**Background**

Schools and basketball clubs lose much of a shooting practice to fetching balls. They need a machine that stands under the hoop, catches shots, made or missed, and passes the balls back to the player. They buy it from a catalogue, and a teacher sets it up alone.

**Goals**

- Handle balls of size 6 and 7: 232 to 243 mm across, up to 0.62 kg, three in play.
- Catch over at least 1.9 m across and 1.2 m deep, with front and sides 300 mm or more above the ring.
- Pass 4 to 10 m, to hands 1.2 m above the floor, at up to one ball every 2 s for two hours on end.
- Serve any spot in a 160° arc, and turn 30° to the next within 1 s.
- After a stop command, bring the throwing parts to a tenth of their speed within 5 s.
- Let one adult set it up from the floor, without a ladder.

**Constraints**

- Hoop: ring 3,050 mm high and 450 mm inside. Backboard: 1,800 mm wide, lower edge at 2,900 mm, 375 mm behind the ring's centre.
- Packed, it rolls through a door 800 mm wide and 2,000 mm high, and stores within 1,100 mm of depth.
- Mass: 150 kg at most. It must not tip on a 10° slope.
- Supply: 230 V, rated input 360 W, by a cord for an IEC 60320 C14 inlet.
- Indoor halls, with dust and stray balls.
- Volume: 600 a year. Works cost: 1,900 euros at most, for a catalogue price near 4,500.
- The maker is a small fabricator of sheet metal and formed plastics. All tooling together may cost 40,000 euros, and two people assemble.

# The design

## What one pass asks for

The ball leaves at about 0.5 m and is caught at 1.2 m. Without air drag, a flat 10 m pass at 25° then needs 12.3 m/s; at 35° it needs 10.8 m/s. Drag, at a coefficient of 0.5, raises them to about 13.3 and 11.7 m/s. I size for 12.3 m/s: ½ × 0.62 × 12.3² = 47 J a ball, or 24 W at one every 2 s.

## Layout: gravity does the carrying

A net funnels balls into a wire cage. They queue over a gate, drop along the swivel axis into a low head, and a curved chute turns them forward between two wheels. Nothing has to lift a ball.

| Choice | Taken | Alternative, and why it loses |
|---|---|---|
| Throwing | Two driven wheels, 150 mm | One wheel against a fixed plate: the ball moves at half the tread's speed, so 12.3 m/s needs over 3,100 rpm |
| Net supports | Telescopic poles on a carrier that sinks 430 mm | Hinges fixed at 900 to 940 mm: a closed pole is 1.24 m above its hinge, so it stands about 2.1 m high, above the door |
| Elevation | Hand knob, 15 to 45° | A second aiming drive: more cost for a setting that stays put through a drill |
| Cables to the head | Slack loop through a hollow bearing | Slip ring: not needed for 90° each way |
| Covers | Vacuum-formed ABS | Injection moulding: tools for covers this large would use up the tooling money |

## High in use, low in the store room

Each pole is three stainless square tubes: 30, 25 and 20 mm. It hinges on the carrier and runs through an acetal block on a fixed wing. As the carrier rises the poles spread like an umbrella's ribs, the front pair to 30° and the rear pair to 22.5°. There are no latches.

With the carrier down, the lower collars stand at about 1.6 to 1.7 m. The user draws out the tubes there, tightens the thumb screws, and holds a button while the actuator lifts: 430 mm at 6 mm/s takes 72 s.

A 50 N pull square to a front tip puts 50 × 1.96 = 98 N m into the 25 mm tube at its collar. With a section modulus of 820 mm³ that is 120 MPa. At 100 N it would be 239 MPa, which can bend 304 for good.

## One ball at a time

A rocker carries two rollers. The lower lets the first ball go only when the upper bars the next. A crank of 19 mm radius drives it by a link, one turn a ball; at 40 rpm that is 1.5 s. A friction coupling slips at 4.5 N m, so a ball that lands in mid-stroke puts no more than that on the worm gear. The crank has its own bronze bush, so the blow does not bend the motor's shaft either.

## Wheels that barely slow down

At 1,800 rpm the treads run at π × 0.15 × 30 = 14.1 m/s. Each steel hub is a flywheel. Its rim alone, 1.8 kg at 63 mm radius, stores 124 J, so a 47 J pass slows the pair to about 12.7 m/s. The 210 mm gap squeezes the balls by 22 to 33 mm.

The ball is in contact over about 158 mm, so the mean recoil is 47 / 0.158 = 300 N.

## Aiming against the recoil

The recoil passes 160 mm below the pivots: 48 N m. The head's weight adds up to 25 N m. At the knob, 386 mm from the pivots, that makes 190 N. A hand torque of 3 N m clamps with about 1,500 N, and two faces at a friction of 0.15 hold 450 N. A sprung friction washer keeps the head from dropping when the knob is loose.

In plan the recoil passes through the swivel axis, so it does not turn the head. It tilts the crossed-roller ring with up to 300 × 0.25 = 75 N m. The weight of head and yoke tilts it the other way, with at most 50 × 9.81 × 0.25 = 123 N m when no ball is thrown. On its 124 mm roller circle that is about 4 × 123 / 0.124 = 4 kN, against a static rating of 50.9 kN.

| Axis | Needs | Has |
|---|---|---|
| Swivel | 11 N m: 50 kg at 0.25 m, to 60°/s in 0.3 s | 17 N m: 4.5 × 4, less gear loss |
| Wheels | 24 W and friction | 151 W: 2 × 0.40 N m at 1,800 rpm |
| Gate crank | under 1 N m: the return springs, or three balls on the lower roller | 4.5 N m |
| Lift | about 220 N, and friction in the blocks | 1,500 N |

## Materials and processes

At 600 a year, laser, brake and welding jigs beat dedicated tools.

| Pieces | Material | Process, and what it asks |
|---|---|---|
| Deck, yoke, head chassis, feeder frame, carrier | Mild steel S235 | Laser-cut, bent and welded; bearing holes reamed after welding |
| Uprights, rails | Mild steel S235 | Sawn square and rectangular tube |
| Cage | Mild steel S235 | Rolled and sawn rod, welded |
| Covers, chute | ABS | Vacuum formed; the covers have 3° draft and round edges |
| Head shell, gate cover | Aluminium 5052-H32 | Laser-cut, rolled or bent; in the shell it saves mass on the moving head |
| Wheel hubs and treads | Mild steel S235, rubber | Turned and broached; rubber cured on |
| Swivel gear, pinion | Steel C45 | Turned, hobbed |
| Pole tubes | Stainless steel 304 | Sawn, drilled |
| Pole collars | Aluminium 6063-T6 | Sawn from an extrusion, milled |
| Pole blocks, link, rollers | Acetal | Laser-cut, or sawn from rod; slots milled |

Motors, actuator, slewing ring, supply, sensors, castors, net and handset are bought.

## Power, cables and stopping

A 24 V, 14.6 A supply sits in the base. The wheels are limited to 3.7 A each and the motor bridges to 2.1 A each. With everything that may run together, the load is 11.8 A. At 5 A a wheel it would be 14.4 A, or about 390 W from the mains at 88% efficiency, over the 360 W allowed. The price is a slower start: 0.01 × 188 / 0.40 = 4.7 s instead of 3.5 s, without friction and the motor's own inertia. The lift runs only with all else at rest.

The head's cables rise through the swivel, lie in a slack loop on the turntable, and follow the head's side walls. The gate's cable runs inside an upright and plugs into the console.

The stop button parts each wheel motor from the supply and puts it on a 1.5 ohm resistor. With 0.01 kg m² and 0.108 N m/A, the time constant is 0.01 × 1.5 / 0.108² = 1.3 s. A tenth of the speed then takes 3 s, and about 4 s with the motor's own resistance and inertia.

## Building and reaching it again

The base is filled first: swivel, actuator, electrics. Turntable and covers follow. Head and feeder frame are built aside on benches, which suits two people, and go on as units. The carrier slides onto the uprights before the feeder frame closes their tops. Poles, cage and net come last.

The base covers slide out sideways and bare the supply and most of the board. Eight screws free the head's front. The way to a wheel's end screw lies under a side cover, so the head first comes off its pins. The wheel then slides 31 mm off its shaft and comes out forward.

## Check against the brief

| Target | Verdict |
|---|---|
| Balls | Narrowest fixed way is as wide as the largest ball; feeding to be tested |
| Catching area | Met: about 2.1 m across where the sides sag, 1.30 m deep from the front edge's middle to the low rear edge; front and sides over 400 mm above the ring |
| Backboard | Missed at the sides. The rear edge is tied at 2,780 mm and passes 120 mm under the board; at 2,900 mm it would have no gap. But at the height of the board's lower edge the net's sides are about 770 mm from the centre and the board's corners 900 mm, so they press into the net. Standing the machine further forward must be tried. The rear poles must spread wider, so that the sides pass outside the corners; lean and packed width have to be worked out |
| 4 to 10 m | Missed at 25°: the wheels give 12.7 m/s, and with drag 10 m needs about 13.3 m/s. At 35° it needs about 11.7 m/s, so long passes must be set steeper; slip to be tested |
| 2 s, two hours | Crank met, 1.5 s; motor heating to be tested. A 4 m pass at 35° leaves the treads at about 7.7 m/s. For a 10 m pass next, the wheels need 0.01 × (12.7 - 7.7) / 0.075 / 0.40 = 1.7 s, without friction, and the gate waits for them. With the ball's release and fall such a change takes over 2 s: missed. More wheel current while swivel and gate rest has to be worked out |
| 160°; 30° in 1 s | Met: 180°; about 0.8 s |
| Stop in 5 s | About 4 s by calculation; to be tested |
| Set-up from the floor | Reach met, with the clamps at about 1.7 m; raising the net past the backboard to be tested |
| Door and store | Met as modelled: about 680 × 930 × 1,735 mm packed, with the net gathered in; to be checked again with the wider poles and the feet |
| 150 kg | Rated 134 kg, which is my sum of the pieces. That leaves 16 kg for feet, shutter and wider poles, whose mass has to be worked out; to be weighed with them |
| 10° slope | To be tested: with the head turned, it stands if its centre of mass is below about 0.8 m. That puts the tipping line 0.8 × tan 10° = 0.14 m away, so on the level 134 × 9.81 × 0.14 / 3.6 = 51 N at a pole tip upsets it. Fold-out feet on castors must widen the stance, also while it is rolled under the board with the net up; their reach follows from the measured centre of mass |
| 230 V, 360 W | The C14 inlet is in the rear panel. Met by calculation, at peaks too: (2 × 3.7 + 2 × 2.1 + 0.2) A × 24 V / 0.88 = 322 W, which leaves a tenth for the guessed efficiency and the shutter |
| 1,900 euros; 40,000 for tooling | Not costed; hand elevation, formed covers and bought drives serve it. Both need quotes before release, the second for forming moulds, extrusion dies, the tread's mould and jigs |
| Dust and stray balls | Not shown: covers and a seam seal shield the base, but its vents are open and the supply has a fan. Its cooling in dust is to be tested, and a ball's blow on covers and poles worked out |

Other weak spots: at 45° the ball must climb slightly from the chute's lowest point to the wheels. Its fall from the gate carries it, but one dropped in by hand with the wheels at rest can stay there until the head is lowered. The open outlet also lets a hand reach the treads. A driven shutter, which a hand cannot push in, must close it except while a fed ball passes, as the wheels' 4 s is far too long for a hand; its speed and cost are still open. The pole tips need trials with hard shots into the net.

## Easily toppled, and open at the wheels

Feet, shutter and wider poles are not yet in the model that follows. All hold up its release: the first two because people could be hurt, the poles because the hoop is fixed.

design.py (build123d, millimetres) builds the pieces and their assembly, and ends with product, the parts list, where each made piece names the folder of its shop programs. Its other words: bodies: what moves as one, the first standing still; joins: how the copies of a body hold; joints: a tree, each at 0 in the pose drawn; stops: copies that meet at the end of a range; loops: pins that close a linkage; couples: gears, screws, belts and cables; springs: their two ends; cables: drawn only; order: each copy with the way it comes from, and how far; show: about six seconds of the product at work; slings: cloth or cord fast to two bodies; yearly: how many are made in a year; spec: the ratings, loads, sizes and flows of such a product; drives: what moves each axis; tools: tool points with their payload. Part 1 of 4:

FILE: design.py
"""Basketball rebounding and passing machine. The swivel axis is x = y = 0, and the outlet faces -y."""

import math
from contextlib import contextmanager
from functools import cache

from build123d import *


UP, DOWN = (Align.CENTER, Align.CENTER, Align.MIN), (Align.CENTER, Align.CENTER, Align.MAX)
SIDES = (1, -1)
CLEAR = {3: 3.4, 4: 4.5, 5: 5.5, 6: 6.6, 8: 9, 10: 11}  # clearance holes, by thread
WALL, DRAFT = 3, 3  # formed ABS covers
SHAFT_PLAY = 0.02  # g6 in H7


def sin(angle):
    return math.sin(math.radians(angle))


def cos(angle):
    return math.cos(math.radians(angle))


def tan(angle):
    return math.tan(math.radians(angle))


def polar(r, angle, about=(0, 0)):
    return about[0] + r * cos(angle), about[1] + r * sin(angle)


def ring_of(d, count, start=0):
    return [polar(d / 2, start + 360 * k / count) for k in range(count)]


def grid(xs, ys, about=(0, 0)):
    return [(about[0] + x, about[1] + y) for x in xs for y in ys]


def both(v):
    return v, -v


# ---- Base
DECK_Z, DECK_T, DECK_X, DECK_FRONT = 128, 5, 169, -483  # it runs on to the bumper
DECK_TOP = DECK_Z + DECK_T
MAST_X, MAST_Y, MAST_W, MAST_WALL, MAST_TOP, CAP_T = 143, 345, 50, 2, 1205, 8
REAR, TUBE_CORNER = MAST_Y + MAST_W / 2, 5
RAIL_W, RAIL_H, RAIL_FRONT = 40, 60, -365
RAIL_TOP = DECK_TOP + RAIL_H
COVER_SCREWS_Y, RIVET_NUT_HOLE, RIVET_NUT_HEAD = (-290, 250), 7, 1
ROAD_D, ROAD_W, ROAD_HUB, AXLE_D, AXLE_Y, AXLE_PLATE_T = 160, 44, 50, 20, -405, 6
ROAD_GROOVES, ROAD_GROOVE = 30, (3, 2)  # across each half of the tyre: how many, width and depth
AXLE_END = DECK_X + ROAD_HUB + 1
CASTOR_AT, CASTOR_HOLE, CASTOR_TRAIL, CASTOR_D, CASTOR_PAD_T = (240, 335), 12.5, 36, 100, 8
SKIRT_Z, COVER_TOP, SHOULDER, SEAM_Y = 115, RAIL_TOP + RIVET_NUT_HEAD + WALL, 22, -330
COVER_ROWS = [(-345, 218), (-280, 240), (-90, 262), (130, 274), (290, 274), (385, 274)]  # y, half width at the skirt's edge
COVER_SEAM, COVER_GAP, BEARER = 1, 5, (305, 12, 5)  # between the halves, round the mast, and the bar under both: y, height, thickness
SEAL_W, SEAL_T, DRAIN_D, DRAINS = 12, 1, 10, grid(both(80), (-222, 105))  # the H-section that seals the covers' seam, and holes in the deck
POST_D, POST_L, NOSE_POST_L = 14, 23, 9
NOSE_X, NOSE_TOP = 224, RAIL_TOP + NOSE_POST_L + WALL
NOSE_SIDE = [(-496, SKIRT_Z), (-493, 160, 32), (-412, NOSE_TOP, 45), (-364, NOSE_TOP, 30), (SEAM_Y, 200)]
NOSE_SCREWS = grid(both(88), [RAIL_FRONT - RAIL_W / 2])
NOSE_RIB_T, NOSE_RIB_BACK, NOSE_RIB_SCREWS = 12, -410, grid(both(160), [-462])
NOSE_FIELD, NOSE_FLOOR = [(112, -20, 14), (150, 130, 14)], (-495, 128, 43)  # the sunk field, measured up its floor, which notches the bumper and runs out at the crest: y, z and slope
NOSE_PAD, NOSE_PAD_SUNK = [(118, 3, 32), (142, 130, 32)], 6  # the pad that stands in it, and how far it lies under bumper and slope
PANEL_T, PANEL_SCREWS_Z, INLET_AT, INLET_CUT = 2, (148, 180), (58, 165), (47.5, 27.5)  # IEC 60320 C14 inlet
PANEL_Y, PANEL_EARTH = REAR + RIVET_NUT_HEAD + PANEL_T, (100, 185)

# ---- Electrics in the base
PSU_AT, PSU_SIZE, PSU_HOLES, PSU_PITCH = (4, 182), (215, 115, 30), grid(both(75), both(25)), 9.5
BOARD_AT, BOARD_SIZE, BOARD_T, STANDOFF_H = (0, -295), (220, 130), 1.6, 10
BOARD_HOLES = grid((-104, -36, 36, 104), both(59))
PLUG_PITCH = 3.96  # JST VH; below: ways, x and y on the board
PLUGS = {"supply": (4, -84, 56), "upper": (5, 76, 56), "lower": (5, 8, 56), "lift": (5, -72, -56), "swivel": (6, -12, -56), "home": (3, 16, -56), "mast": (10, 70, -56),
         "upper brake": (2, 94, 56), "lower brake": (2, 26, 56)}
BOARD_Z = DECK_TOP + STANDOFF_H
BRAKE_OHMS, BRAKE_SIZE, BRAKE_HOLES, BRAKE_FOOT = 1.5, (50, 29, 15), [(19.85, -10.7), (-19.85, 10.7)], 2.5  # the 50 W aluminium case, with holes at 39.7 x 21.4
BRAKES_AT = {"upper brake": (26, -190), "lower brake": (-58, -180)}
CABLE_HOLES, GROMMET_D, GROMMET_BORE = [(-20, -205), (75, -185)], 20, 15
EARTH_STUDS, MAST_HOLES_Z = grid((64, 40, 16), [275]), (160, 1180)  # for the rear panel, the incoming earth and the supply
CLIP_D, CLIP_T, CLIP_TAB, DECK_CLIP, TABLE_CLIP = 12, 1.2, 8, (75, -85), (0, -90)  # the wheel cables twist between these two P-clips
MAST_CABLE = 7
LANES, LANE_CLIPS_Y = {1: (117, MAST_CABLE), -1: (115.5, CLIP_D)}, (-110, 70)  # cables lie on the deck along each rail, under the gear: x and the clips' size

# ---- Swivel
RING_BORE, RING_OD, RING_H, RING_PCI, RING_PCO, RING_N = 80, 165, 22, 97, 148, 10
SEAT_OD, SEAT_BORE, SEAT_SPIGOT, SEAT_T, SEAT_RIM = 180, 130, 138, 3, 4
RING_Z = DECK_TOP + SEAT_T
MODULE, GEAR_Z, PINION_Z, BACKLASH, GEAR_W, GEAR_BOSS = 2.5, 88, 22, 0.2, 12, 3
PINION_W, PINION_HUB, PINION_HUB_L = 16, 30, 18
PINION_Y = -MODULE * (GEAR_Z + PINION_Z) / 2
HUB_OD, HUB_BORE, HUB_PILOT, HUB_SPIGOT_L = 114, 50, 70, 25
TABLE_Z, TABLE_T = 202, 6
TABLE_TOP, HUB_Z = TABLE_Z + TABLE_T, RING_Z + RING_H + GEAR_BOSS + GEAR_W
SWIVEL, OVERRUN = 90, 3  # each way, and on to the buffers
VANE_R, VANE_W, VANE_H, VANE_TURN = 98, 12, 20, 100
VANE_SCREWS, VANE_START = [polar(VANE_R, a) for a in (10, VANE_TURN / 2, VANE_TURN - 10)], 270 - VANE_TURN / 2
HOME_AT, SENSOR_TIP, SENSOR_L, SHORT_SENSOR_L = polar(VANE_R, VANE_START), HUB_Z - GEAR_W - VANE_H - 1, 45, 30
BUFFER_D, BUFFER_L, BUFFER_R, BUFFER_RISE, STOP_LUG_T = 20, 15, 101, 15, 6
WORM_BOX, WORM_END, WORM_CAN, WORM_SHAFT, WORM_OUT, WORM_NOSE = (76, 56, 46), 28, (44, 75), 12, 54, 22
WORM_HOLES = grid((-40, 20), both(21))

# ---- Head. Its own frame: the outlet's middle, y back into the head, z up the face
OUTLET, ELEVATION, ELEVATION_RANGE = (-345, 523), 25, (15, 45)
HEAD = Pos(0, *OUTLET) * Rot(-ELEVATION, 0, 0)
OUTLET_D, OUTLET_SCREWS = 268, grid(both(114), both(97))
FACE = [(143, -265, 14), (177, -231, 14), (177, 274, 14)]
FACE_DEEP, FACE_EDGE = 30, 7
WHEEL_D, WHEEL_W, WHEEL_GAP, WHEEL_DEEP, TREAD_T = 150, 70, 210, 55, 8
WHEEL_U = (WHEEL_GAP + WHEEL_D) / 2
WHEEL_SLOT = (80, 490, 8)
WHEEL_PULL, DRIVER_HOLE = 31, 16  # how far a wheel slides to leave its shaft, and the way to its screw
RIM_BORE, WEB_T, BOSS_D, BOSS_L, LIP = 116, 10, 36, 16, 3
MOTOR_D, MOTOR_L, MOTOR_X, MOTOR_SHAFT, MOTOR_PILOT, MOTOR_HOLES, KEY = 76, 100, 60, 15, 36, ring_of(60, 4, 45), (5, 22)
BRACKET_T, BRACKET_SLOTS, GAP_SET = 5, grid((30, 72), both(46)), 5
HOOD_R, HOOD_X, HOOD_FLANGE, HOOD_FROM, HOOD_TO, HOOD_SCREWS = 86, 47, 65, 143, 256, grid(both(56), (156, 238))
CHASSIS_X, CHASSIS_T, CHASSIS_DEEP = 172, 3, 298
MEMBER_U, MEMBER_T, MEMBER_DEEP, MEMBER_WAIST = 249, 8, 62, 18  # the cross members beyond the wheels
PIVOT_LOCAL = (108, 160)
PIVOT = tuple((HEAD * Pos(0, *PIVOT_LOCAL)).position)[1:]
SHELL = [(FACE_DEEP + 2, -260), (82, -260, 80), (407, -60, 180), (470, 159, 180), (390, 331, 25), (FACE_DEEP + 2, 268)]
SHELL_T, SHELL_X, THROAT_W, SIDE_DEEP = 2, 162, 268, 19
SIDE_SCREWS = [(70, -60), (280, -90), (280, 275)]
STRIP_L, STRIP_W, STRIP_T, STRIP_HOLES = 200, 30, 5, grid([6], both(80))
CHUTE_ENDS, CHUTE_BEND, CHUTE_R = [(150, -123), (388, 305)], 220, 130  # the ball's way, 260 across; its wide bend carries the ball on to the wheels at the steepest pass too
CHUTE_FLANGE = (163, 7)
LUG_T, LUG_RISE, LUG_SCREWS, QUADRANT_X, QUADRANT_T = 12, 38, both(22), 60, 6
LUG_X, LUG_TOP = QUADRANT_X + QUADRANT_T + LUG_T / 2, LUG_RISE + 14
QUADRANT_W, QUADRANT_SLOT, KNOB_WASHER = 42, 14, (10.5, 30, 2.5)  # the slot leaves the studs 2 each way, for two weldments
LOCK_T, LOCK_W, LOCK_FOOT = 6, 60, (106, -136)  # the bracket under the lug, and where its legs lap the chassis, from the lug
WHEEL_CABLE, SHELL_CABLE_HOLES, CABLE_OVER_FLOOR, CABLE_RISE_Y = 6, grid(both(115), [75]), 36, 99  # each motor's cable follows its own side wall
DRAG_SPAN, DRAG_L, DRAG_WASHER, DRAG_SPRING = 45, 30, (10.5, 30, 4), (15, 2, 5, 31)  # from the knob; shoulder; friction washer; outside, wire, coils and free length

# ---- Yoke
ARM_X, ARM_T, ARM_R, ARM_BOSS, ARM_BOSS_X = 183, 5, 85, 53, 231
ARM_WAIST, ARM_TOE, ARM_POSTS, ARM_DISH = 165, 262, [(-178, 470), (-170, 320)], (36, 4)
PIN_D, PIN_L, PIN_FLANGE, PIN_FLANGE_T, PIN_SCREWS = 16, 25, 54, 5, ring_of(38, 3, 90)
PIVOT_BUSH, PIVOT_BOSS = (16, 22, 16, 28, 3), (34, 40, 6)
BOSS_FACE, BOSS_OPENING = ARM_X - 1 - PIVOT_BUSH[4], PIVOT_BOSS[0] + 4

# ---- Feeder frame, gate and cage
FEED_T, FEED_X, FEED_FRONT, FEED_HOLE, BEAM_H, TONGUE = 4, 175, -190, 280, 55, 72
FEED_TOP = MAST_TOP + FEED_T
BEAM = [(FEED_X, FEED_FRONT + 2 * FEED_T), (FEED_X, 50), (TONGUE, 163), (TONGUE, MAST_Y - MAST_W / 2)]
CAP_SCREWS, PAD_L, PAD_T = grid([0], both(13)), 80, 12
FASCIA_T, FASCIA_LAP, FASCIA_SCREWS_X, FASCIA_SCREWS_Y, FASCIA_SCREWS_Z = 1.5, 22, (-139, 0, 139), -175, 1156
FASCIA_FOOT_X = (*FASCIA_SCREWS_X, 34)
GUIDE_Y, GUIDE_T, GUIDE_BEND_Z, GUIDE_LEAN, GUIDE_SLOPE, STRAP = -146, 4, 962, 14, 180, (75, 126)
RUNG, RIB_T, RIB_W = (104, 113), 4, 16  # the lower rung, down the slope, and the rib on edge in front of it
SIDE_GUIDE, BRACE_W = (4, 40, 400), 20
GATE_Y, GATE_T, GATE_DEEP, GATE_WEB_Z, GATE_LIP, FRAME_PLAY = 158, 4, 54, 1005, (45, 28), 0.5
GATE_X, BEAM_Z = TONGUE - FEED_T - FRAME_PLAY, MAST_TOP - BEAM_H / 2
CONSOLE_SCREWS = grid((225, 295), [0])
ROCKER, FINGERS, SPRING_ROD, SPRING_TOP = (185, 885), [(-112, -78), (-65, 122)], (-50, -35), (176, 1032)  # arms and rollers stay 25 from the housing
ROCKER_X, ROCKER_T, ROCKER_W, ROCKER_HUB, ROLLER_D, ROLLER_BORE = 30, 8, 20, (22, 120), 24, 8.5
SPRING_X, SPRING_OD, SPRING_WIRE, SPRING_COILS, SPRING_FREE, SPRING_GROOVE = 55.5, 11, 1.2, 100, 138, (4.4, 2)
GATE_BUSH, GATE_PIN_D = (10, 16, 10, 22, 3), 10
LEVER_L, LEVER_SHUT, CRANK_R, CRANK_D, CRANK_T, LINK_L, LINK_T, CRANK_Y = 60, -18, 19, 54, 15, 140, 8, 245  # the rocker swings 37 degrees
CRANK_BUSH, CRANK_BOSS_D, CRANK_PLAY = (20, 26, 30), 36, 0.5
LEVER_PIN = polar(LEVER_L, LEVER_SHUT, ROCKER)
CRANK = (CRANK_Y, LEVER_PIN[1] + math.sqrt((LINK_L + CRANK_R) ** 2 - (LEVER_PIN[0] - CRANK_Y) ** 2))
CRANK_FACE, LINK_EYE, LINK_W, MOTOR_PLATE_T, CRANK_PLATE_T = ROCKER_X + ROCKER_T, 10.1, 32, 4, 10
CRANK_BOSS_X, CRANK_PLATE_X = CRANK_FACE - CRANK_T - CRANK_PLAY - CRANK_BUSH[2], 5
CLUTCH_D, CLUTCH_L, CLUTCH_GRIP, CLUTCH_SLIP, JOURNAL_FLAT, PARK_R = 40, 35, 12, 4.5, 9.2, CRANK_D / 2 + 6  # it slips at the motor's rated torque
CLUTCH_X = CRANK_BOSS_X - CRANK_PLAY - CLUTCH_L
GATE_MOTOR_X, GATE_SIDE_HOLE = CLUTCH_X - 11, (186, 1120)
GATE_COVER_T, GATE_COVER_FRONT, GATE_COVER_SCREWS = 1.5, 196, grid([204], (915, 975))
GATE_COVER = [(204, 820), (269, 820), (287, 965), (287, MAST_TOP - 2)]  # floor and back, which stay 25 from the rocker's arms and the rising carrier
EYE_AT, EYE_SUNK = (32, 1105), 1  # the ball sensor, whose lens lies under the web's face
CONSOLE_X, CONSOLE_Y, CONSOLE_BACK, CONSOLE_H, CONSOLE_T, CONSOLE_TAB = TONGUE + FRAME_PLAY, 160, 335, 95, 2.5, (208, 312, 1166)
CONSOLE_TOP = FEED_TOP + CONSOLE_H
STOP_AT, BUTTONS, MAST_SOCKET = (-30, 1254), [(20, 1268), (48, 1268), (34, 1236)], (284, 1250)
GATE_CABLE_HOLE, TERMINALS_Y, REMOTE = (-34, 190), 225, (140, 46, 18)
CAGE_R, CAGE_Z, CAGE_ROD, HOOP_ROD, WIRE_ROD, HOOPS_Z, WIRE_Z = 163, 1530, 12, 8, 6, (1228, 1341), 1437
HOOP_R = CAGE_R - (CAGE_ROD + HOOP_ROD) / 2
BACK_POST_ANGLE, WIRE_ANGLE, TAB_T, TAB_W, TAB_HOLES = 15, 35, 4, 18, (40, 65)
CHAIN_D, CHAIN_P, CHAIN_W, CHAIN_N, CHAIN_ANGLES = 5, 26, 24, 11, (-131, -90, -49)

# ---- Lift and pole carrier
LIFT, LIFT_PINS_Z, LIFT_TUBE, LIFT_ROD = 430, (148, 1110), 36, 20
LIFT_LUG_T, LIFT_FORK, LIFT_HOLE, PIN_HOLE = 5, 15.2, 8.4, 8.2
LIFT_SHUT = LIFT_PINS_Z[1] - LIFT_PINS_Z[0] - LIFT
CARRIER_T, FOOT_T, TIE_H, CARRIER_TOP = 4, 5, 40, 1125  # it stops 30 under the head tube, clear of fingers
GUARD_D, GUARD_WALL, GUARD_Z = 45, 2, (640, CARRIER_TOP)
SLEEVE_W, SLEEVE_WALL, SLEEVE_Z, GLIDES_Z = 60, 2, (848, CARRIER_TOP), (45, 245)
GLIDE_D, GLIDE_T, GLIDE_HOLE, GLIDE_PLAY = 25, 2, 8, 0.3  # buttons in front and behind, and screws on the outer faces that are set to this play
CARRIER_X, FOOT_TOP = MAST_X - SLEEVE_W / 2, SLEEVE_Z[0] + FOOT_T
WING_T, WING_X, WING_FRONT, WING_BACK, WING_LIP, WING_PAD = 4, (160, 286), -5, 375, 35, (15, 40)
WING_Z, BLOCK, BLOCK_SCREWS = FEED_TOP + PAD_T + WING_T, (64, 62, 12), grid([0], both(24))

# ---- Poles. Hinge, bearing in plan, lean from upright, and how far the two slides stand in
POLES = {"front": dict(foot=(118, 222, 900), bearing=-48, lean=30, pushed=(0, 0)), "rear": dict(foot=(114, 272, 940), bearing=21, lean=22.5, pushed=(70, 190))}
TUBES, TUBE_L, TUBE_WALL, TUBE_R, POLE_HEEL = (30, 25, 20), (1190, 1180, 1060), 1.2, 2.4, 16
COLLAR_L, COLLAR_WALL, GUIDE_L, GUIDE_SLIT, KEEPER_HOLE = 28, 4, 140, 6, 4.1
COLLAR_PLAY, SOCKET_R, GUIDE_PLAY = 0.6, 2.1, 0.7  # room for stock tube, which strays by 0.3
CLAMP_L, CLAMP_CHAMFER = 12, 5  # a screw on each inner tube's rear corner wedges it into the collar; finger-tight at 800 N, it holds 480 N
POLE_LUG_T, POLE_LUG_GAP, POLE_SLOT, POLE_SLOT_R = 4, 30.6, 31.5, 3  # a block's slot leans as its pole does when spread, and leaves 0.7 of play when folded
PLUG_CAP, EYE_R, EYE_WIRE, HOOK_L, HOOK_W, HOOK_WIRE, HOOK_DROP = 4, 8, 4, 50, 22, 4, 25
EYE_RISE = PLUG_CAP + EYE_R + 4

# ---- Net
CORD, EDGE_CORD, MESH_W, MESH_H, NET_SAG, NET_FOOT, NET_REAR_Z = 5, 8, (100, 160), 224, 125, (160, 143), 2780  # the rear edge passes 120 under the backboard


# ---- Drawing aids
def outline(corners):
    """The face within corners (x, y) or (x, y, radius)."""
    spans, edges = [], []
    for a, b, c in zip(corners[-1:] + corners[:-1], corners, corners[1:] + corners[:1]):
        p = Vector(*b[:2])
        u, v = (Vector(*a[:2]) - p).normalized(), (Vector(*c[:2]) - p).normalized()
        r, half = (b[2] if len(b) > 2 else 0), u.get_angle(v) / 2
        spans.append((p + u * (r / tan(half)), p + (u + v).normalized() * (r / sin(half) - r), p + v * (r / tan(half))) if r else (p,))
    for span, after in zip(spans, spans[1:] + spans[:1]):
        if len(span) == 3:
            edges.append(Edge.make_three_point_arc(*span))
        if (after[0] - span[-1]).length > 1e-4:
            edges.append(Edge.make_line(span[-1], after[0]))
    return Face(Wire(edges))


def symmetric(half):
    """Corners of the right half, going up, and their mirror images."""
    return half + [(-c[0], *c[1:]) for c in reversed(half)]


def inset(corners, by, closed=True):
    """The parallel on the left of the corners: inside, where they run anticlockwise."""
    points, out = [Vector(*c[:2]) for c in corners], []
    for k, p in enumerate(points):
        u, v = (p - points[k - 1]).normalized(), (points[(k + 1) % len(points)] - p).normalized()
        if not closed:
            u, v = (v, v) if k == 0 else (u, u) if k == len(points) - 1 else (u, v)
        q = p + Vector(-u.Y - v.Y, u.X + v.X) * (by / (1 + u.dot(v)))
        out.append((q.X, q.Y, *[r - by * math.copysign(1, u.cross(v).Z) for r in corners[k][2:]]))
    return out


def folded(corners, t):
    """The section of a sheet, t thick on the left of the corners. Bends have an inside radius of t, unless the corner gives its own."""
    face = [corners[0]]
    for a, b, c in zip(corners, corners[1:], corners[2:]):
        left = (b[0] - a[0]) * (c[1] - b[1]) > (b[1] - a[1]) * (c[0] - b[0])
        face.append(b if len(b) > 2 else (*b, 2 * t if left else t))
    face.append(corners[-1])
    return outline(face + inset(face, t, closed=False)[::-1])


def punch(d, points):
    """Round holes in the open sketch."""
    with Locations(*points):
        Circle(d / 2, mode=Mode.SUBTRACT)


def seat(point, way):
    """A place whose z axis points along way."""
    return Location(Plane(origin=point, z_dir=way))


def side(x, y, z, s=1):
    """A place that looks to the right (s = 1) or left, with its y up."""
    return Location(Plane(origin=(x, y, z), x_dir=(0, s, 0), z_dir=(s, 0, 0)))


def bore(d, depth, places):
    """Round holes in the open part, each down from its place."""
    with Locations(*places):
        Cylinder(d / 2, depth, align=DOWN, mode=Mode.SUBTRACT)


def along(a, b, share=0.5):
    """A place in the head on the line from a to b of its side view: y runs along the line, and z points to its left."""
    way = Vector(0, b[0] - a[0], b[1] - a[1])
    return Location(Plane(origin=Vector(0, *a[:2]) + way * share, x_dir=(1, 0, 0), z_dir=Vector(1, 0, 0).cross(way)))


def box_tube(w, h, wall, r):
    with BuildSketch() as section:
        RectangleRounded(w, h, r)
        RectangleRounded(w - 2 * wall, h - 2 * wall, r - wall, mode=Mode.SUBTRACT)
    return section.sketch


def lathe(profile):
    """The half section (r, z) of a turned piece, ready to revolve about z."""
    return Plane.XZ * outline(profile)


def dish(corners, height, edge, wall=0, below=0):
    """The body of a formed cover on z = 0, with draft and a round edge. With wall: the room inside it. It runs on by below under z = 0."""
    side = wall / cos(DRAFT)
    with BuildPart() as body:
        loft([Pos(0, 0, z) * outline(inset(corners, side + z * tan(DRAFT))) for z in (-below, height - wall)], ruled=True)
        fillet(body.faces().sort_by(Axis.Z)[-1].edges(), edge - wall)
    return body.part


def teeth(count):
    """An involute spur wheel's outline, with a tooth on +x."""
    pitch = MODULE * count / 2
    base, tip, root = pitch * cos(20), pitch + MODULE, pitch - 1.25 * MODULE

    def half(r):
        roll = math.degrees(math.acos(min(1, base / r)))
        return math.degrees((math.pi * MODULE / 2 - BACKLASH) / (2 * pitch) + tan(20) - tan(roll)) - 20 + roll

    edges, start = [], max(base, root)
    for k in range(count):
        mid, step = 360 * k / count, 360 / count
        for s in SIDES:
            edges.append(Edge.make_three_point_arc(*[polar(r, mid + s * half(r)) for r in (start, pitch, tip)]))
            if start > root:
                edges.append(Edge.make_line(polar(root, mid + s * half(root)), polar(start, mid + s * half(root))))
        edges.append(Edge.make_three_point_arc(*[polar(tip, mid + s * half(tip)) for s in (-1, 0, 1)]))
        edges.append(Edge.make_three_point_arc(*[polar(root, mid + a) for a in (half(root), step / 2, step - half(root))]))
    return Face(Wire.combine(edges)[0])


# ---- Base: a welded deck with rails and uprights
PSU_SCREWS = [(PSU_AT[0] + x, PSU_AT[1] + y) for x, y in PSU_HOLES]
BOARD_SCREWS = [(BOARD_AT[0] + x, BOARD_AT[1] + y) for x, y in BOARD_HOLES]
BRAKE_SCREWS = [(at[0] + x, at[1] + y) for at in BRAKES_AT.values() for x, y in BRAKE_HOLES]
WORM_SCREWS = [(x, PINION_Y + y) for x, y in WORM_HOLES]
COVER_SCREWS = grid(both(MAST_X), COVER_SCREWS_Y)
RAIL_L = MAST_Y - MAST_W / 2 - RAIL_FRONT
CROSS_L, UPRIGHT_L = 2 * MAST_X + RAIL_W, MAST_TOP - CAP_T - DECK_TOP


def clip_hole(d=CLIP_D):
    """From the cables in a P-clip to its screw."""
    return d / 2 + CLIP_TAB


def make_deck():
    with BuildPart() as deck:
        with BuildSketch():
            add(outline(symmetric([(DECK_X, DECK_FRONT, 5), (DECK_X, 200, 40), (267, 298, 20), (267, REAR, 10)])))
            punch(SEAT_SPIGOT + 0.4, [(0, 0)])
            punch(5, ring_of(RING_PCO, RING_N) + EARTH_STUDS)
            punch(WORM_NOSE + 0.4, [(0, PINION_Y)])
            punch(CLEAR[5], WORM_SCREWS + NOSE_RIB_SCREWS)
            punch(CASTOR_HOLE, grid(both(CASTOR_AT[0]), [CASTOR_AT[1]]))
            punch(8, [HOME_AT])
            punch(4, [(DECK_CLIP[0] + clip_hole(), DECK_CLIP[1])] + [(s * (x - clip_hole(d)), y) for s, (x, d) in LANES.items() for y in LANE_CLIPS_Y])
            punch(DRAIN_D, DRAINS)
            punch(CLEAR[4], PSU_SCREWS)
            punch(3, BOARD_SCREWS + BRAKE_SCREWS)
            punch(GROMMET_D, CABLE_HOLES)
        extrude(amount=DECK_T)
    return deck.part


def make_castor_pad():
    """It stiffens the deck from the upright out to a castor's stem."""
    root = MAST_X + MAST_W / 2 - CASTOR_AT[0]
    with BuildPart() as pad:
        with BuildSketch():
            add(outline([(root, -34), (20, -22, 15), (20, 22, 15), (root, 34)]))
            punch(CASTOR_HOLE, [(0, 0)])
        extrude(amount=CASTOR_PAD_T)
    return pad.part


def make_rail():
    with BuildPart() as rail:
        extrude(box_tube(RAIL_W, RAIL_H, MAST_WALL, TUBE_CORNER), RAIL_L)
        bore(RIVET_NUT_HOLE, 5, [seat((0, RAIL_H / 2, MAST_Y - MAST_W / 2 - y), (0, 1, 0)) for y in COVER_SCREWS_Y])
    return rail.part


def make_cross_tube():
    with BuildPart() as tube:
        extrude(box_tube(RAIL_W, RAIL_H, MAST_WALL, TUBE_CORNER), CROSS_L)
    return tube.part


def make_bearer():
    with BuildPart() as bearer:
        with BuildSketch():
            Rectangle(2 * MAST_X - RAIL_W, BEARER[1], align=(Align.CENTER, Align.MAX))
        extrude(amount=BEARER[2])
    return bearer.part


def make_upright():
    with BuildPart() as upright:
        extrude(box_tube(MAST_W, MAST_W, MAST_WALL, TUBE_CORNER), UPRIGHT_L)
        bore(RIVET_NUT_HOLE, MAST_W, [seat((0, MAST_W / 2, z - DECK_TOP), (0, 1, 0)) for z in PANEL_SCREWS_Z])
        bore(GROMMET_D, 5, [seat((-MAST_W / 2, 0, MAST_HOLES_Z[0] - DECK_TOP), (-1, 0, 0))])  # the mast cable runs inside
        bore(GROMMET_D, 5, [seat((0, -MAST_W / 2, MAST_HOLES_Z[1] - DECK_TOP), (0, -1, 0))])
    return upright.part


def make_upright_cap():
    with BuildPart() as cap:
        with BuildSketch():
            RectangleRounded(MAST_W, MAST_W, TUBE_CORNER)
            punch(8, CAP_SCREWS)
        extrude(amount=CAP_T)
    return cap.part


def make_axle_plate():
    with BuildPart() as plate:
        with BuildSketch():
            add(outline(symmetric([(20, -20, 16), (30, DECK_Z - ROAD_D / 2)])))
            punch(AXLE_D + 0.3, [(0, 0)])
        extrude(amount=AXLE_PLATE_T)
    return plate.part


def make_axle():
    with BuildPart() as axle:
        Cylinder(AXLE_D / 2, 2 * AXLE_END)
        bore(8, 22, [seat((0, 0, s * AXLE_END), (0, 0, s)) for s in SIDES])
    return axle.part


def tapped_post(length):
    with BuildPart() as post:
        with BuildSketch():
            Circle(POST_D / 2)
            punch(5, [(0, 0)])
        extrude(amount=length)
    return post.part


def make_post():
    return tapped_post(POST_L)


def make_nose_post():
    return tapped_post(NOSE_POST_L)


def make_stop_lug():
    """It backs a buffer, which the swivel's vane meets end on."""
    with BuildPart() as lug:
        with BuildSketch():
            add(outline(symmetric([(BUFFER_D / 2, -BUFFER_RISE), (BUFFER_D / 2, BUFFER_D / 2, 5)])))
            punch(CLEAR[6], [(0, 0)])
        extrude(amount=-STOP_LUG_T)
    return lug.part


def make_lift_lug():
    rise = LIFT_PINS_Z[0] - DECK_TOP
    with BuildPart() as lug:
        with BuildSketch():
            add(outline(symmetric([(24, -rise), (12, 10, 8)])))
            punch(LIFT_HOLE, [(0, 0)])
        extrude(amount=LIFT_LUG_T)
    return lug.part


@cache
def base_body(wall=0, below=0):
    """The base cover's body: it swells behind the nose and keeps its full width past the mast."""
    sections = []
    for y, half in COVER_ROWS:
        x, top = half - wall, COVER_TOP - wall
        sections.append(Plane.XZ.offset(-y) * outline(symmetric([(x + below * tan(DRAFT), SKIRT_Z - below), (x - (top - SKIRT_Z) * tan(DRAFT), top, SHOULDER - wall)])))
    with BuildPart() as body:
        loft(sections)
    return body.part


# Round the swivel hub, and a notch from the rear for the mast: middle, width, length and corner
COVER_NOTCH = REAR - MAST_W - COVER_GAP
COVER_OPENINGS = [(0, 0, HUB_OD + 2 * COVER_GAP, HUB_OD + 2 * COVER_GAP, HUB_OD / 2 + COVER_GAP), (0, COVER_NOTCH + 35, 2 * (MAST_X + COVER_GAP) + MAST_W, 70, 7)]


def make_base_cover_right():
    """Each half slides out sideways from under the turntable, and lays board and supply open."""
    with BuildPart() as cover:
        add(base_body())
        split(bisect_by=Plane.YZ.offset(COVER_SEAM / 2))
        split(bisect_by=Plane.XZ.offset(-SEAM_Y - 1), keep=Keep.BOTTOM)
        split(bisect_by=Plane.XZ.offset(-REAR), keep=Keep.TOP)
        add(base_body(WALL, 10), mode=Mode.SUBTRACT)
        for x, y, w, h, r in COVER_OPENINGS:
            extrude(outline([(x + u * w / 2, y + v * h / 2, r) for u, v in ((1, -1), (1, 1), (-1, 1), (-1, -1))]), COVER_TOP + 1, dir=(0, 0, 1), mode=Mode.SUBTRACT)
        bore(CLEAR[5], 2 * WALL, [(MAST_X, y, COVER_TOP) for y in COVER_SCREWS_Y])
    return cover.part


def make_base_cover_left():
    with BuildPart() as cover:
        add(mirror_of(make_base_cover_right()))
    return cover.part


def nose_side(by, below):
    """The nose from the side, by under its skin. It runs on behind the seam, and by below under the skirt."""
    (y0, z0), knee, crest, back, end = NOSE_SIDE
    foot, tail = (y0 - below * (knee[0] - y0) / (knee[1] - z0), z0 - below), (2 * end[0] - back[0], 2 * end[1] - back[1])
    top = inset([tail, back, crest, knee, foot], by, closed=False)
    return Plane.YZ * outline(top + [(top[0][0] + 10, top[-1][1])])


@cache
def nose_body(wall=0, below=0):
    """The nose's body: a round bumper, a slope with a pad in a sunk field, and a crest over the front wheels."""
    floor = Pos(0, *NOSE_FLOOR[:2]) * Rot(NOSE_FLOOR[2], 0, 0)
    with BuildPart() as body:
        extrude(nose_side(wall, below), NOSE_X + 10, both=True)
        for s in SIDES:
            split(bisect_by=Plane(origin=(s * (NOSE_X - wall), 0, SKIRT_Z), z_dir=(s * cos(DRAFT), 0, sin(DRAFT))), keep=Keep.BOTTOM)
        fillet([e for e in body.edges() if abs(e.center().X) > 100 and e.center().Y < SEAM_Y + 25 and e.center().Z > SKIRT_Z - below + 1], SHOULDER - wall)
        loft([floor * Pos(0, 0, rise - wall) * outline(inset(symmetric(NOSE_FIELD), -rise * tan(55) - wall * tan(17.5))) for rise in (0, 30)], ruled=True, mode=Mode.SUBTRACT)
        pad = loft([floor * Pos(0, 0, rise - wall) * outline(inset(symmetric(NOSE_PAD), rise * tan(50) + wall * tan(20))) for rise in (-1, 20)], ruled=True, mode=Mode.PRIVATE)
        add(pad & extrude(nose_side(wall + NOSE_PAD_SUNK, below), NOSE_X, both=True, mode=Mode.PRIVATE))
    return body.part


def make_nose_cover():
    with BuildPart() as cover:
        add(nose_body())
        split(bisect_by=Plane.XZ.offset(-SEAM_Y), keep=Keep.TOP)
        add(nose_body(WALL, 10), mode=Mode.SUBTRACT)
        bore(CLEAR[5], 2 * WALL, [(x, y, NOSE_TOP) for x, y in NOSE_SCREWS])
    return cover.part


def make_nose_rib():
    """Cemented in the nose on each side of its field, it stands on the deck and takes a foot or a ball."""
    with BuildPart() as rib:
        extrude(nose_side(WALL, 0), NOSE_RIB_T / 2, both=True)
        split(bisect_by=Plane.XY.offset(DECK_TOP))
        split(bisect_by=Plane.XZ.offset(-NOSE_RIB_BACK))
        bore(5, 18, [seat((0, NOSE_RIB_SCREWS[0][1], DECK_TOP), (0, 0, -1))])
    return rib.part


def make_rear_panel():
    """Two ears, bent forward, close the cover's notch between the uprights and the lift."""
    half, t, bend = COVER_ROWS[-1][1], PANEL_T, COVER_TOP - 2 * PANEL_T
    inner, outer = LIFT_TUBE / 2 + 2, MAST_X - MAST_W / 2 - COVER_GAP
    with BuildPart() as panel:
        with BuildSketch():
            add(outline(symmetric([(half, SKIRT_Z, 3), (half - (COVER_TOP - SKIRT_Z) * tan(DRAFT), COVER_TOP, SHOULDER)])))
            punch(CLEAR[5], grid(both(MAST_X), PANEL_SCREWS_Z))
            punch(5, [PANEL_EARTH])
            with Locations(INLET_AT):
                RectangleRounded(*INLET_CUT, 1, mode=Mode.SUBTRACT)
            with Locations((-65, INLET_AT[1]), (205, INLET_AT[1]), (-205, INLET_AT[1])), GridLocations(12, 0, 5, 1):
                SlotOverall(36, 5, rotation=90, mode=Mode.SUBTRACT)  # vents
            with Locations((0, bend - t)):
                Rectangle(2 * (outer + 2 * t), 4 * t, align=(Align.CENTER, Align.MIN), mode=Mode.SUBTRACT)
        extrude(amount=t)
        for x in (inner, -outer):
            extrude(Plane.YZ.offset(x) * folded([(bend - t, 0), (COVER_TOP, 0), (COVER_TOP, PANEL_Y - COVER_NOTCH - 1)], t), outer - inner, dir=(1, 0, 0))
    return panel.part


def make_board():
    with BuildPart() as board:
        with BuildSketch():
            RectangleRounded(*BOARD_SIZE, 3)
            punch(3.2, BOARD_HOLES)
            punch(1.7, [(x + (k - (ways - 1) / 2) * PLUG_PITCH, y) for ways, x, y in PLUGS.values() for k in range(ways)])
        extrude(amount=BOARD_T)
    return board.part


# ---- Swivel: one crossed roller ring under a 4:1 spur stage
SEAT_FIT, HUB_SPIGOT = RING_OD + 0.02, RING_BORE - 0.03  # H7 round the outer ring, g6 in the inner one
HUB_H = TABLE_Z - HUB_Z


def make_bearing_seat():
    top = SEAT_T + SEAT_RIM
    with BuildPart() as ring:
        revolve(lathe([(SEAT_BORE / 2, -4), (SEAT_SPIGOT / 2 - 1, -4), (SEAT_SPIGOT / 2, -3), (SEAT_SPIGOT / 2, 0), (SEAT_OD / 2, 0), (SEAT_OD / 2, top), (SEAT_FIT / 2 + 1, top), (SEAT_FIT / 2, top - 1), (SEAT_FIT / 2, SEAT_T), (SEAT_BORE / 2, SEAT_T)]), Axis.Z)
        bore(CLEAR[5], top, [(x, y, SEAT_T) for x, y in ring_of(RING_PCO, RING_N)])
    return ring.part


def make_swivel_gear():
    top = GEAR_BOSS + GEAR_W
    with BuildPart() as gear:
        extrude(Pos(0, 0, GEAR_BOSS) * teeth(GEAR_Z), GEAR_W, dir=(0, 0, 1))
        Cylinder(HUB_OD / 2, GEAR_BOSS, align=UP)  # bears on the inner ring only
        revolve(lathe([(0, 0), (RING_BORE / 2, 0), (RING_BORE / 2, top - 1), (RING_BORE / 2 + 1, top), (0, top)]), Axis.Z, mode=Mode.SUBTRACT)
        bore(CLEAR[5], top, [(x, y, top) for x, y in ring_of(RING_PCI, RING_N)])
        bore(CLEAR[6], top, [Rot(0, 0, VANE_START) * Pos(x, y, top) for x, y in VANE_SCREWS])
    return gear.part


def make_vane():
    """It hangs under the gear. Its ends meet the buffers, and it covers the home sensor on one side of home only."""
    with BuildPart() as vane:
        with BuildSketch(Plane.XZ), Locations((VANE_R, 0)):
            Rectangle(VANE_W, VANE_H)
        revolve(axis=Axis.Z, revolution_arc=VANE_TURN)
        bore(6, 16, [(x, y, VANE_H / 2) for x, y in VANE_SCREWS])
    return vane.part


def make_pinion():
    top = PINION_HUB_L + PINION_W
    with BuildPart() as pinion:
        extrude(Pos(0, 0, PINION_HUB_L) * teeth(PINION_Z), PINION_W, dir=(0, 0, 1))
        Cylinder(PINION_HUB / 2, PINION_HUB_L, align=UP)
        revolve(lathe([(0, 0), (WORM_SHAFT / 2 + 0.5, 0), (WORM_SHAFT / 2, 0.5), (WORM_SHAFT / 2, top), (0, top)]), Axis.Z, mode=Mode.SUBTRACT)
        bore(5, PINION_HUB / 2, [seat((PINION_HUB / 2, 0, PINION_HUB_L / 2), (1, 0, 0))])
    return pinion.part


def make_swivel_hub():
    low, high, r = -HUB_SPIGOT_L, HUB_H + TABLE_T - 1, HUB_BORE / 2
    with BuildPart() as hub:
        revolve(lathe([(r + 2, low), (HUB_SPIGOT / 2 - 1, low), (HUB_SPIGOT / 2, low + 1), (HUB_SPIGOT / 2, 0), (HUB_OD / 2, 0), (HUB_OD / 2, HUB_H), (HUB_PILOT / 2, HUB_H), (HUB_PILOT / 2, high - 1), (HUB_PILOT / 2 - 1, high), (r + 2, high), (r, high - 2), (r, low + 2)]), Axis.Z)
        bore(CLEAR[5], HUB_H, [(x, y, HUB_H) for x, y in ring_of(RING_PCI, RING_N)])
    return hub.part


# ---- Yoke: turntable, two arms under formed covers, and the quadrant that holds the elevation
LUG = along(SHELL[3], SHELL[2])
KNOB = tuple((HEAD * LUG * Pos(0, 0, LUG_RISE)).position)[1:]
KNOB_R, KNOB_ANGLE = math.dist(KNOB, PIVOT), math.degrees(math.atan2(KNOB[1] - PIVOT[1], KNOB[0] - PIVOT[0]))
DRAG_TURN = math.degrees(2 * math.asin(DRAG_SPAN / 2 / KNOB_R))
DRAG = polar(KNOB_R, KNOB_ANGLE - DRAG_TURN, PIVOT)
DRAG_ON_LUG = tuple(((HEAD * LUG).inverse() * Pos(0, *DRAG)).position)[1:]
DRAG_SPRING_L = DRAG_L - QUADRANT_T - DRAG_WASHER[2]
TILT = (ELEVATION_RANGE[0] - ELEVATION, ELEVATION_RANGE[1] - ELEVATION)


def make_turntable():
    with BuildPart() as table:
        with BuildSketch():
            add(outline(symmetric([(ARM_X + 14, -258, 30), (ARM_X + 14, -20, 80), (85, 160, 60)])))
            punch(HUB_PILOT + 0.3, [(0, 0)])
            punch(CLEAR[5], ring_of(RING_PCI, RING_N))
            punch(4, [(TABLE_CLIP[0] + clip_hole(), TABLE_CLIP[1])])
        extrude(amount=TABLE_T)
    return table.part


def arm_corners(foot):
    """An arm from the side, about its pivot: round at the top, drawn in at the waist, and spreading to its foot."""
    y, z = PIVOT
    crown = [(*polar(ARM_R / cos(34), 90 + a), ARM_R) for a in (-68, 0, 68)]
    return [(*polar(ARM_WAIST, -102, crown[0]), 300), *crown, (*polar(ARM_WAIST, -78, crown[2]), 300), *[(c[0] - y, c[1] - z, *c[2:]) for c in foot]]


ARM_COVER = arm_corners([(-250, ARM_TOE, 24), (-85, ARM_TOE, 24)])
ARM_POST_HOLES = [(y - PIVOT[0], z - PIVOT[1]) for y, z in ARM_POSTS]


def make_arm():
    with BuildPart() as arm:
        with BuildSketch():
            add(outline(arm_corners([(-250, ARM_TOE, 24), (-232, TABLE_TOP), (-40, TABLE_TOP), (-85, ARM_TOE, 60)])))
            punch(PIN_D, [(0, 0)])
            punch(5, PIN_SCREWS)
            with Locations((Vector(ARM_POST_HOLES[0]) + Vector(ARM_POST_HOLES[1])) / 2):
                SlotOverall(105, 52, rotation=93, mode=Mode.SUBTRACT)  # lightening
        extrude(amount=ARM_T)
    return arm.part


@cache
def arm_cover_body(wall=0, below=0):
    face, top, (dish_r, sunk) = POST_L + WALL - wall, ARM_BOSS_X - ARM_X - ARM_T - wall, ARM_DISH
    with BuildPart() as body:
        add(dish(ARM_COVER, POST_L + WALL, 12, wall, below))
        revolve(lathe([(0, face - 1), (ARM_BOSS + 8 - wall, face - 1), (ARM_BOSS + 8 - wall, face), (ARM_BOSS - wall, face, 9 - WALL + wall), (ARM_BOSS - 3 - wall, top, 9 - wall), (dish_r + wall / 4, top), (dish_r - 2 * sunk + wall / 4, top - sunk), (0, top - sunk)]), Axis.Z)  # the boss over the pivot, with a dished face
    return body.part


def make_arm_cover_right():
    with BuildPart() as cover:
        add(arm_cover_body())
        split(bisect_by=Plane.XY.offset(0.5))  # it seats on its posts
        add(arm_cover_body(WALL, 10), mode=Mode.SUBTRACT)
        bore(CLEAR[5], 2 * WALL, [(x, y, POST_L + WALL) for x, y in ARM_POST_HOLES])
    return cover.part


def make_arm_cover_left():
    with BuildPart() as cover:
        add(mirror_of(make_arm_cover_right()))
    return cover.part


def mirror_of(part):
    with BuildPart() as other:
        mirror(part, Plane.YZ)
    return other.part


def make_quadrant():
    """The ends of its slot stop the knob's stud at 15 degrees and the drag's screw at 45."""
    low, high, shut = KNOB_ANGLE - DRAG_TURN - TILT[1], KNOB_ANGLE - TILT[0], math.degrees((QUADRANT_SLOT - 10) / 2 / KNOB_R)
    with BuildPart() as quadrant:
        with BuildSketch():
            with Locations(PIVOT):
                SlotArc(Edge.make_three_point_arc(*[polar(KNOB_R, a) for a in (low, KNOB_ANGLE, high)]), QUADRANT_W)
            add(outline([(20, TABLE_TOP), (120, TABLE_TOP), polar(KNOB_R + 12, high - 2, PIVOT), *[polar(KNOB_R + 8, a, PIVOT) for a in (KNOB_ANGLE, KNOB_ANGLE - 10, low + 6)]]))
            with Locations(PIVOT):
                SlotArc(Edge.make_three_point_arc(*[polar(KNOB_R, a) for a in (low + shut, KNOB_ANGLE, high - shut)]), QUADRANT_SLOT, mode=Mode.SUBTRACT)
        extrude(amount=QUADRANT_T)
    return quadrant.part


def make_drag_spring():
    """It presses the quadrant between lug and friction washer with 160 N. That holds 34 N m, so the head (25 at most) stays when its knob is loose."""
    outside, wire, *_ = DRAG_SPRING
    with BuildPart() as spring:
        with BuildSketch():
            Circle(outside / 2)
            punch(outside - 2 * wire, [(0, 0)])
        extrude(amount=DRAG_SPRING_L)
    return spring.part


PIN_FIT = PIN_D - 0.04


def make_pivot_pin():
    with BuildPart() as pin:
        revolve(lathe([(0, -PIN_L), (PIN_FIT / 2 - 1, -PIN_L), (PIN_FIT / 2, 1 - PIN_L), (PIN_FIT / 2, 0), (PIN_FLANGE / 2, 0), (PIN_FLANGE / 2, PIN_FLANGE_T), (0, PIN_FLANGE_T)]), Axis.Z)
        bore(CLEAR[5], PIN_FLANGE_T, [(x, y, PIN_FLANGE_T) for x, y in PIN_SCREWS])
    return pin.part


# ---- Head: a folded chassis with two wheels on their motors, a trough, and covers all round
PIVOT_BOSS_L = BOSS_FACE - CHASSIS_X + CHASSIS_T
HOOD_HOLES = [(x, s * u) for x, u in HOOD_SCREWS for s in SIDES]
HOOD_TAPPED, HOOD_NUTS = [(x, u) for x, u in HOOD_HOLES if x * u > 0], [(x, u) for x, u in HOOD_HOLES if x * u < 0]
BRACKET_HOLES = [(s * (MOTOR_X + x), s * (WHEEL_U + u)) for s in SIDES for x, u in BRACKET_SLOTS]
CHUTE, CHUTE_L = along(*CHUTE_ENDS[::-1]), math.dist(*CHUTE_ENDS)
CHUTE_AXIS = Axis((0, 0, -math.sqrt((CHUTE_BEND + CHUTE_R) ** 2 - (CHUTE_L / 2) ** 2)), (1, 0, 0))
SHELL_TOP, SHELL_FLOOR = along(SHELL[4], SHELL[5]), along(SHELL[1], SHELL[2], 0.42)
STRIP_X = CHASSIS_X - CHASSIS_T - STRIP_W / 2
STRIP_SCREWS = [(s * (STRIP_X - x), y) for s in SIDES for x, y in STRIP_HOLES]
SHELL_GROMMETS = [SHELL_FLOOR * Pos(*at) for at in SHELL_CABLE_HOLES]
WALL_X, FACE_BACK = CHASSIS_X - CHASSIS_T, WALL + CHASSIS_T
FLOOR_CLIP = SHELL_FLOOR * Pos(0, -60, CABLE_OVER_FLOOR)
WALL_CLIPS = [FLOOR_CLIP * side(s * WALL_X, 0, 0, -s) * Rot(0, 0, -90) for s in SIDES] + [side(s * WALL_X, CABLE_RISE_Y, z, -s) * Rot(0, 0, 90 - s * 90) for s, z in ((1, 50), (1, -135), (-1, -135))]
TREAD_BORE, KEYWAY_DEEP = WHEEL_D - 2 * TREAD_T, 2.3


def outlet():
    """The round outlet, with a slot for each wheel."""
    with BuildSketch() as opening:
        Circle(OUTLET_D / 2)
        RectangleRounded(*WHEEL_SLOT)
    return opening.sketch

def make_chassis():
    """Each wheel's slot is wider on the side away from its motor: with the head's front off, the wheel slides off its shaft and comes out forward."""
    edge = inset(SHELL, SHELL_T + 0.5, closed=False)
    floor, top = ((CHASSIS_DEEP, a[1] + (CHASSIS_DEEP - a[0]) * (b[1] - a[1]) / (b[0] - a[0]), 15) for a, b in (edge[1:3], edge[4:6]))
    side = [(0, -212), (FACE_DEEP + 6, -212, 6), (FACE_DEEP + 6, edge[0][1], 6), edge[1], floor, top, (*edge[5], 6), (edge[5][0], 248, 6), (0, 248)]
    with BuildPart() as chassis:
        extrude(folded([(-CHASSIS_X, 400), (-CHASSIS_X, WALL), (CHASSIS_X, WALL), (CHASSIS_X, 400)], CHASSIS_T), 350, both=True)
        with BuildSketch(Plane.YZ):
            add(outline(side))
            punch(PIVOT_BOSS[0] + 0.3, [PIVOT_LOCAL])
            punch(CLEAR[5], SIDE_SCREWS)
            punch(DRIVER_HOLE, grid([WHEEL_DEEP], both(WHEEL_U)))
            add(outline([(112, -120, 12), (215, 75, 20), (112, 90, 15)]), mode=Mode.SUBTRACT)  # lightening
            add(outline([(35, -40, 15), (75, -40, 15), (75, 85, 15), (35, 85, 15)]), mode=Mode.SUBTRACT)
            add(outline([(155, 118, 20), (245, 112, 20), (262, 252, 20), (155, 235, 20)]), mode=Mode.SUBTRACT)
        extrude(amount=CHASSIS_X, both=True, mode=Mode.INTERSECT)
        with BuildSketch(Plane.XZ.offset(-WALL)):
            add(outline(symmetric([(130, -MEMBER_U - MEMBER_T, 6), (160, -226, 6), (160, 264, 6)])))
        extrude(amount=-CHASSIS_T)
        with BuildSketch(Plane.XZ):
            Circle(OUTLET_D / 2 + 1)
            with Locations(*[(-s * WHEEL_PULL / 2, s * WHEEL_SLOT[1] / 4) for s in SIDES]):
                RectangleRounded(WHEEL_SLOT[0] + WHEEL_PULL + 1, WHEEL_SLOT[1] / 2, 15)
            with Locations(*BRACKET_HOLES):
                Circle(6 / 2)
            with Locations(*OUTLET_SCREWS):
                Circle(CLEAR[5] / 2)
            with Locations(*HOOD_TAPPED):
                Circle(3 / 2)
        extrude(amount=-10, mode=Mode.SUBTRACT)
        bore(4, CHASSIS_T, [at * Pos(clip_hole(WHEEL_CABLE), 0) for at in WALL_CLIPS])
    return chassis.part


def make_cross_member():
    """It stands on edge behind the face, beyond a wheel, and ties both halves of the face to each other and to the walls. Its waist passes the wheel."""
    near, far, nose = WHEEL_W / 2 + 5, -WHEEL_W / 2 - WHEEL_PULL - 5, 130
    end = [(WALL_X, MEMBER_DEEP), (WALL_X, FACE_DEEP + 12), (nose, FACE_DEEP + 4, 5), (nose, FACE_BACK)]
    with BuildPart() as member:
        with BuildSketch():
            add(outline([*end[::-1], (near + 25, MEMBER_DEEP, 20), (near, MEMBER_WAIST, 8), (far, MEMBER_WAIST, 8), (far - 40, MEMBER_DEEP, 20), *[(-x, *rest) for x, *rest in end]]))
        extrude(amount=MEMBER_T)
    return member.part


def make_lock_bracket():
    """It joins the chassis' walls behind the chute. The lug is screwed to it through the shell, which so carries none of the recoil."""
    half, (y, z) = LOCK_W / 2, LOCK_FOOT
    with BuildPart() as bracket:
        extrude(Plane.XZ * folded([(WALL_X, 2 * z), (WALL_X, -SHELL_T), (-WALL_X, -SHELL_T), (-WALL_X, 2 * z)], LOCK_T), 2 * y, both=True)
        with BuildSketch(Plane.YZ):
            add(outline([(-half, 0), (-half, -35, 20), (y - 5, z - 22, 10), (y + 25, z + 5, 10), (half, -42, 20), (half, 0)]))
        extrude(amount=WALL_X, both=True, mode=Mode.INTERSECT)
        bore(6, LOCK_T, [(LUG_X, at, -SHELL_T) for at in LUG_SCREWS])
    return bracket.part


def make_pivot_boss():
    d, flange, t = PIVOT_BOSS
    with BuildPart() as boss:
        revolve(lathe([(PIVOT_BUSH[1] / 2, -t), (flange / 2, -t), (flange / 2, 0), (d / 2, 0), (d / 2, PIVOT_BOSS_L - 1), (d / 2 - 1, PIVOT_BOSS_L), (PIVOT_BUSH[1] / 2 + 0.5, PIVOT_BOSS_L), (PIVOT_BUSH[1] / 2, PIVOT_BOSS_L - 0.5)]), Axis.Z)
    return boss.part


def make_strip():
    with BuildPart() as strip:
        with BuildSketch():
            Rectangle(STRIP_W, STRIP_L)
            punch(5, [(-x, y) for x, y in STRIP_HOLES])
        extrude(amount=STRIP_T)
    return strip.part


def make_motor_bracket():
    """About the motor's face; by its slots the works set the gap between the wheels to 210, which throws balls of size 6 and 7 alike."""
    floor = WALL + CHASSIS_T - WHEEL_DEEP
    with BuildPart() as bracket:
        extrude(folded([(-BRACKET_T, 42), (-BRACKET_T, floor), (92, floor)], BRACKET_T), 62, both=True)
        with BuildSketch(Plane.YZ):
            add(outline([(floor - 1, -62), (-20, -62), (42, -36, 12), (42, 36, 12), (-20, 62), (floor - 1, 62)]))
            punch(MOTOR_PILOT + 0.3, [(0, 0)])
            punch(CLEAR[5], MOTOR_HOLES)
        extrude(amount=100, both=True, mode=Mode.INTERSECT)
        with BuildSketch(Plane.XZ):
            with Locations(*[(x, u + GAP_SET / 2) for x, u in BRACKET_SLOTS]):
                SlotCenterToCenter(GAP_SET, CLEAR[6], rotation=90)
        extrude(amount=WHEEL_DEEP, mode=Mode.SUBTRACT)
    return bracket.part


@cache
def make_wheel_hub():
    """A steel flywheel, open on one side; the tread is bonded on its rim and grips round both edges."""
    w, r, face = WHEEL_W / 2 - LIP, TREAD_BORE / 2, WHEEL_W / 2 + BOSS_L
    with BuildPart() as hub:
        revolve(lathe([(RIM_BORE / 2, -w), (r, -w), (r, w), (BOSS_D / 2, w), (BOSS_D / 2, face), (MOTOR_SHAFT / 2 + 0.5, face), (MOTOR_SHAFT / 2, face - 0.5), (MOTOR_SHAFT / 2, w - WEB_T), (RIM_BORE / 2, w - WEB_T)]), Axis.Z)
        with Locations((MOTOR_SHAFT / 2, 0)):
            Box(2 * KEYWAY_DEEP, KEY[0], 2 * face, mode=Mode.SUBTRACT)  # DIN 6885 keyway
    return hub.part


def make_tread():
    w, r, grip = WHEEL_W / 2, TREAD_BORE / 2, TREAD_BORE / 2 - 4
    with BuildPart() as tread:
        revolve(lathe([(grip, -w), (WHEEL_D / 2, -w, 4), (WHEEL_D / 2, w, 4), (grip, w), (grip, w - LIP), (r, w - LIP), (r, LIP - w), (grip, LIP - w)]), Axis.Z)
    return tread.part


@cache
def trough(wall=0):
    """The way of the ball: down from the throat, round a bend, and out between the wheels. It lies in the frame of its flange."""
    with BuildPart() as way:
        with BuildSketch(Plane(origin=CHUTE_AXIS.position)):
            with Locations((0, CHUTE_BEND)):
                Circle(CHUTE_R + wall)
        revolve(axis=CHUTE_AXIS, revolution_arc=180)
    return way.part


def make_chute():
    with BuildPart() as chute:
        add(trough(WALL))
        split(bisect_by=Plane.XY)
        Box(2 * CHUTE_FLANGE[0], CHUTE_L + 2 * CHUTE_FLANGE[1], WALL, align=UP)
        add(trough(), mode=Mode.SUBTRACT)
        bore(CLEAR[5], WALL, [(x, y, WALL) for x, y in STRIP_SCREWS])
    return chute.part


def make_head_shell():
    """Floor, back and top of the head in one rolled sheet; the ball drops in through its throat."""
    length, bend = math.dist(SHELL[4][:2], SHELL[5]), 22
    with BuildPart() as shell:
        extrude(Plane.YZ * folded(SHELL, SHELL_T), SHELL_X, both=True)
        with BuildSketch(Plane(SHELL_TOP)):
            with Locations((0, -8)):
                SlotOverall(length - 36, THROAT_W, rotation=90)
            with Locations((0, -length / 2 + bend)):
                Rectangle(400, 100, align=(Align.CENTER, Align.MAX), mode=Mode.SUBTRACT)
                Rectangle(150, 80)
        extrude(amount=SHELL_T + 1, mode=Mode.SUBTRACT)
        with Locations(along(SHELL[3], SHELL[4], 1)):
            Box(150, 2 * bend, 2 * bend + 10, mode=Mode.SUBTRACT)
        bore(CLEAR[5], 2 * SHELL_T, [wall * Pos(x, y, SHELL_T + 1) for wall in (SHELL_TOP, SHELL_FLOOR) for x, y in STRIP_SCREWS])
        bore(CLEAR[6], 2 * SHELL_T, [LUG * Pos(LUG_X, y, 1) for y in LUG_SCREWS])
        bore(GROMMET_D, 2 * SHELL_T, [at * Pos(0, 0, SHELL_T + 1) for at in SHELL_GROMMETS])
    return shell.part


def make_head_lug():
    with BuildPart() as lug:
        with BuildSketch():
            add(outline([(-36, 0), (36, 0), (DRAG_SPAN + 14, 18, 10), (DRAG_SPAN + 14, LUG_TOP, 14), (-36, LUG_TOP, 8)]))
            punch(10, [(0, LUG_RISE)])
            punch(8, [DRAG_ON_LUG])
        extrude(amount=LUG_T)
        bore(CLEAR[6], LUG_TOP, [seat((x, 0, LUG_T / 2), (0, -1, 0)) for x in LUG_SCREWS])
    return lug.part


@cache
def face_body(wall=0, below=0):
    return dish(symmetric(FACE), FACE_DEEP, FACE_EDGE, wall, below)


def make_head_front():
    with BuildPart() as front:
        add(face_body())
        add(face_body(WALL, 10), mode=Mode.SUBTRACT)
        with BuildSketch():
            add(outlet())
            with Locations(*OUTLET_SCREWS):
                Circle(CLEAR[5] / 2)
            with Locations(*HOOD_HOLES):
                Circle(CLEAR[3] / 2)
        extrude(amount=FACE_DEEP, mode=Mode.SUBTRACT)
    return front.part


@cache
def hood_body(wall=0):
    """The drum over a wheel."""
    x, r = HOOD_X - wall, HOOD_R - wall
    with BuildPart() as drum:
        revolve(Pos(0, WHEEL_U, -WHEEL_DEEP) * outline(symmetric([(x + 3, -WHEEL_DEEP + 20), (x - 3, -r, 9 - wall)][::-1])), Axis((0, WHEEL_U, -WHEEL_DEEP), (1, 0, 0)))
    return drum.part
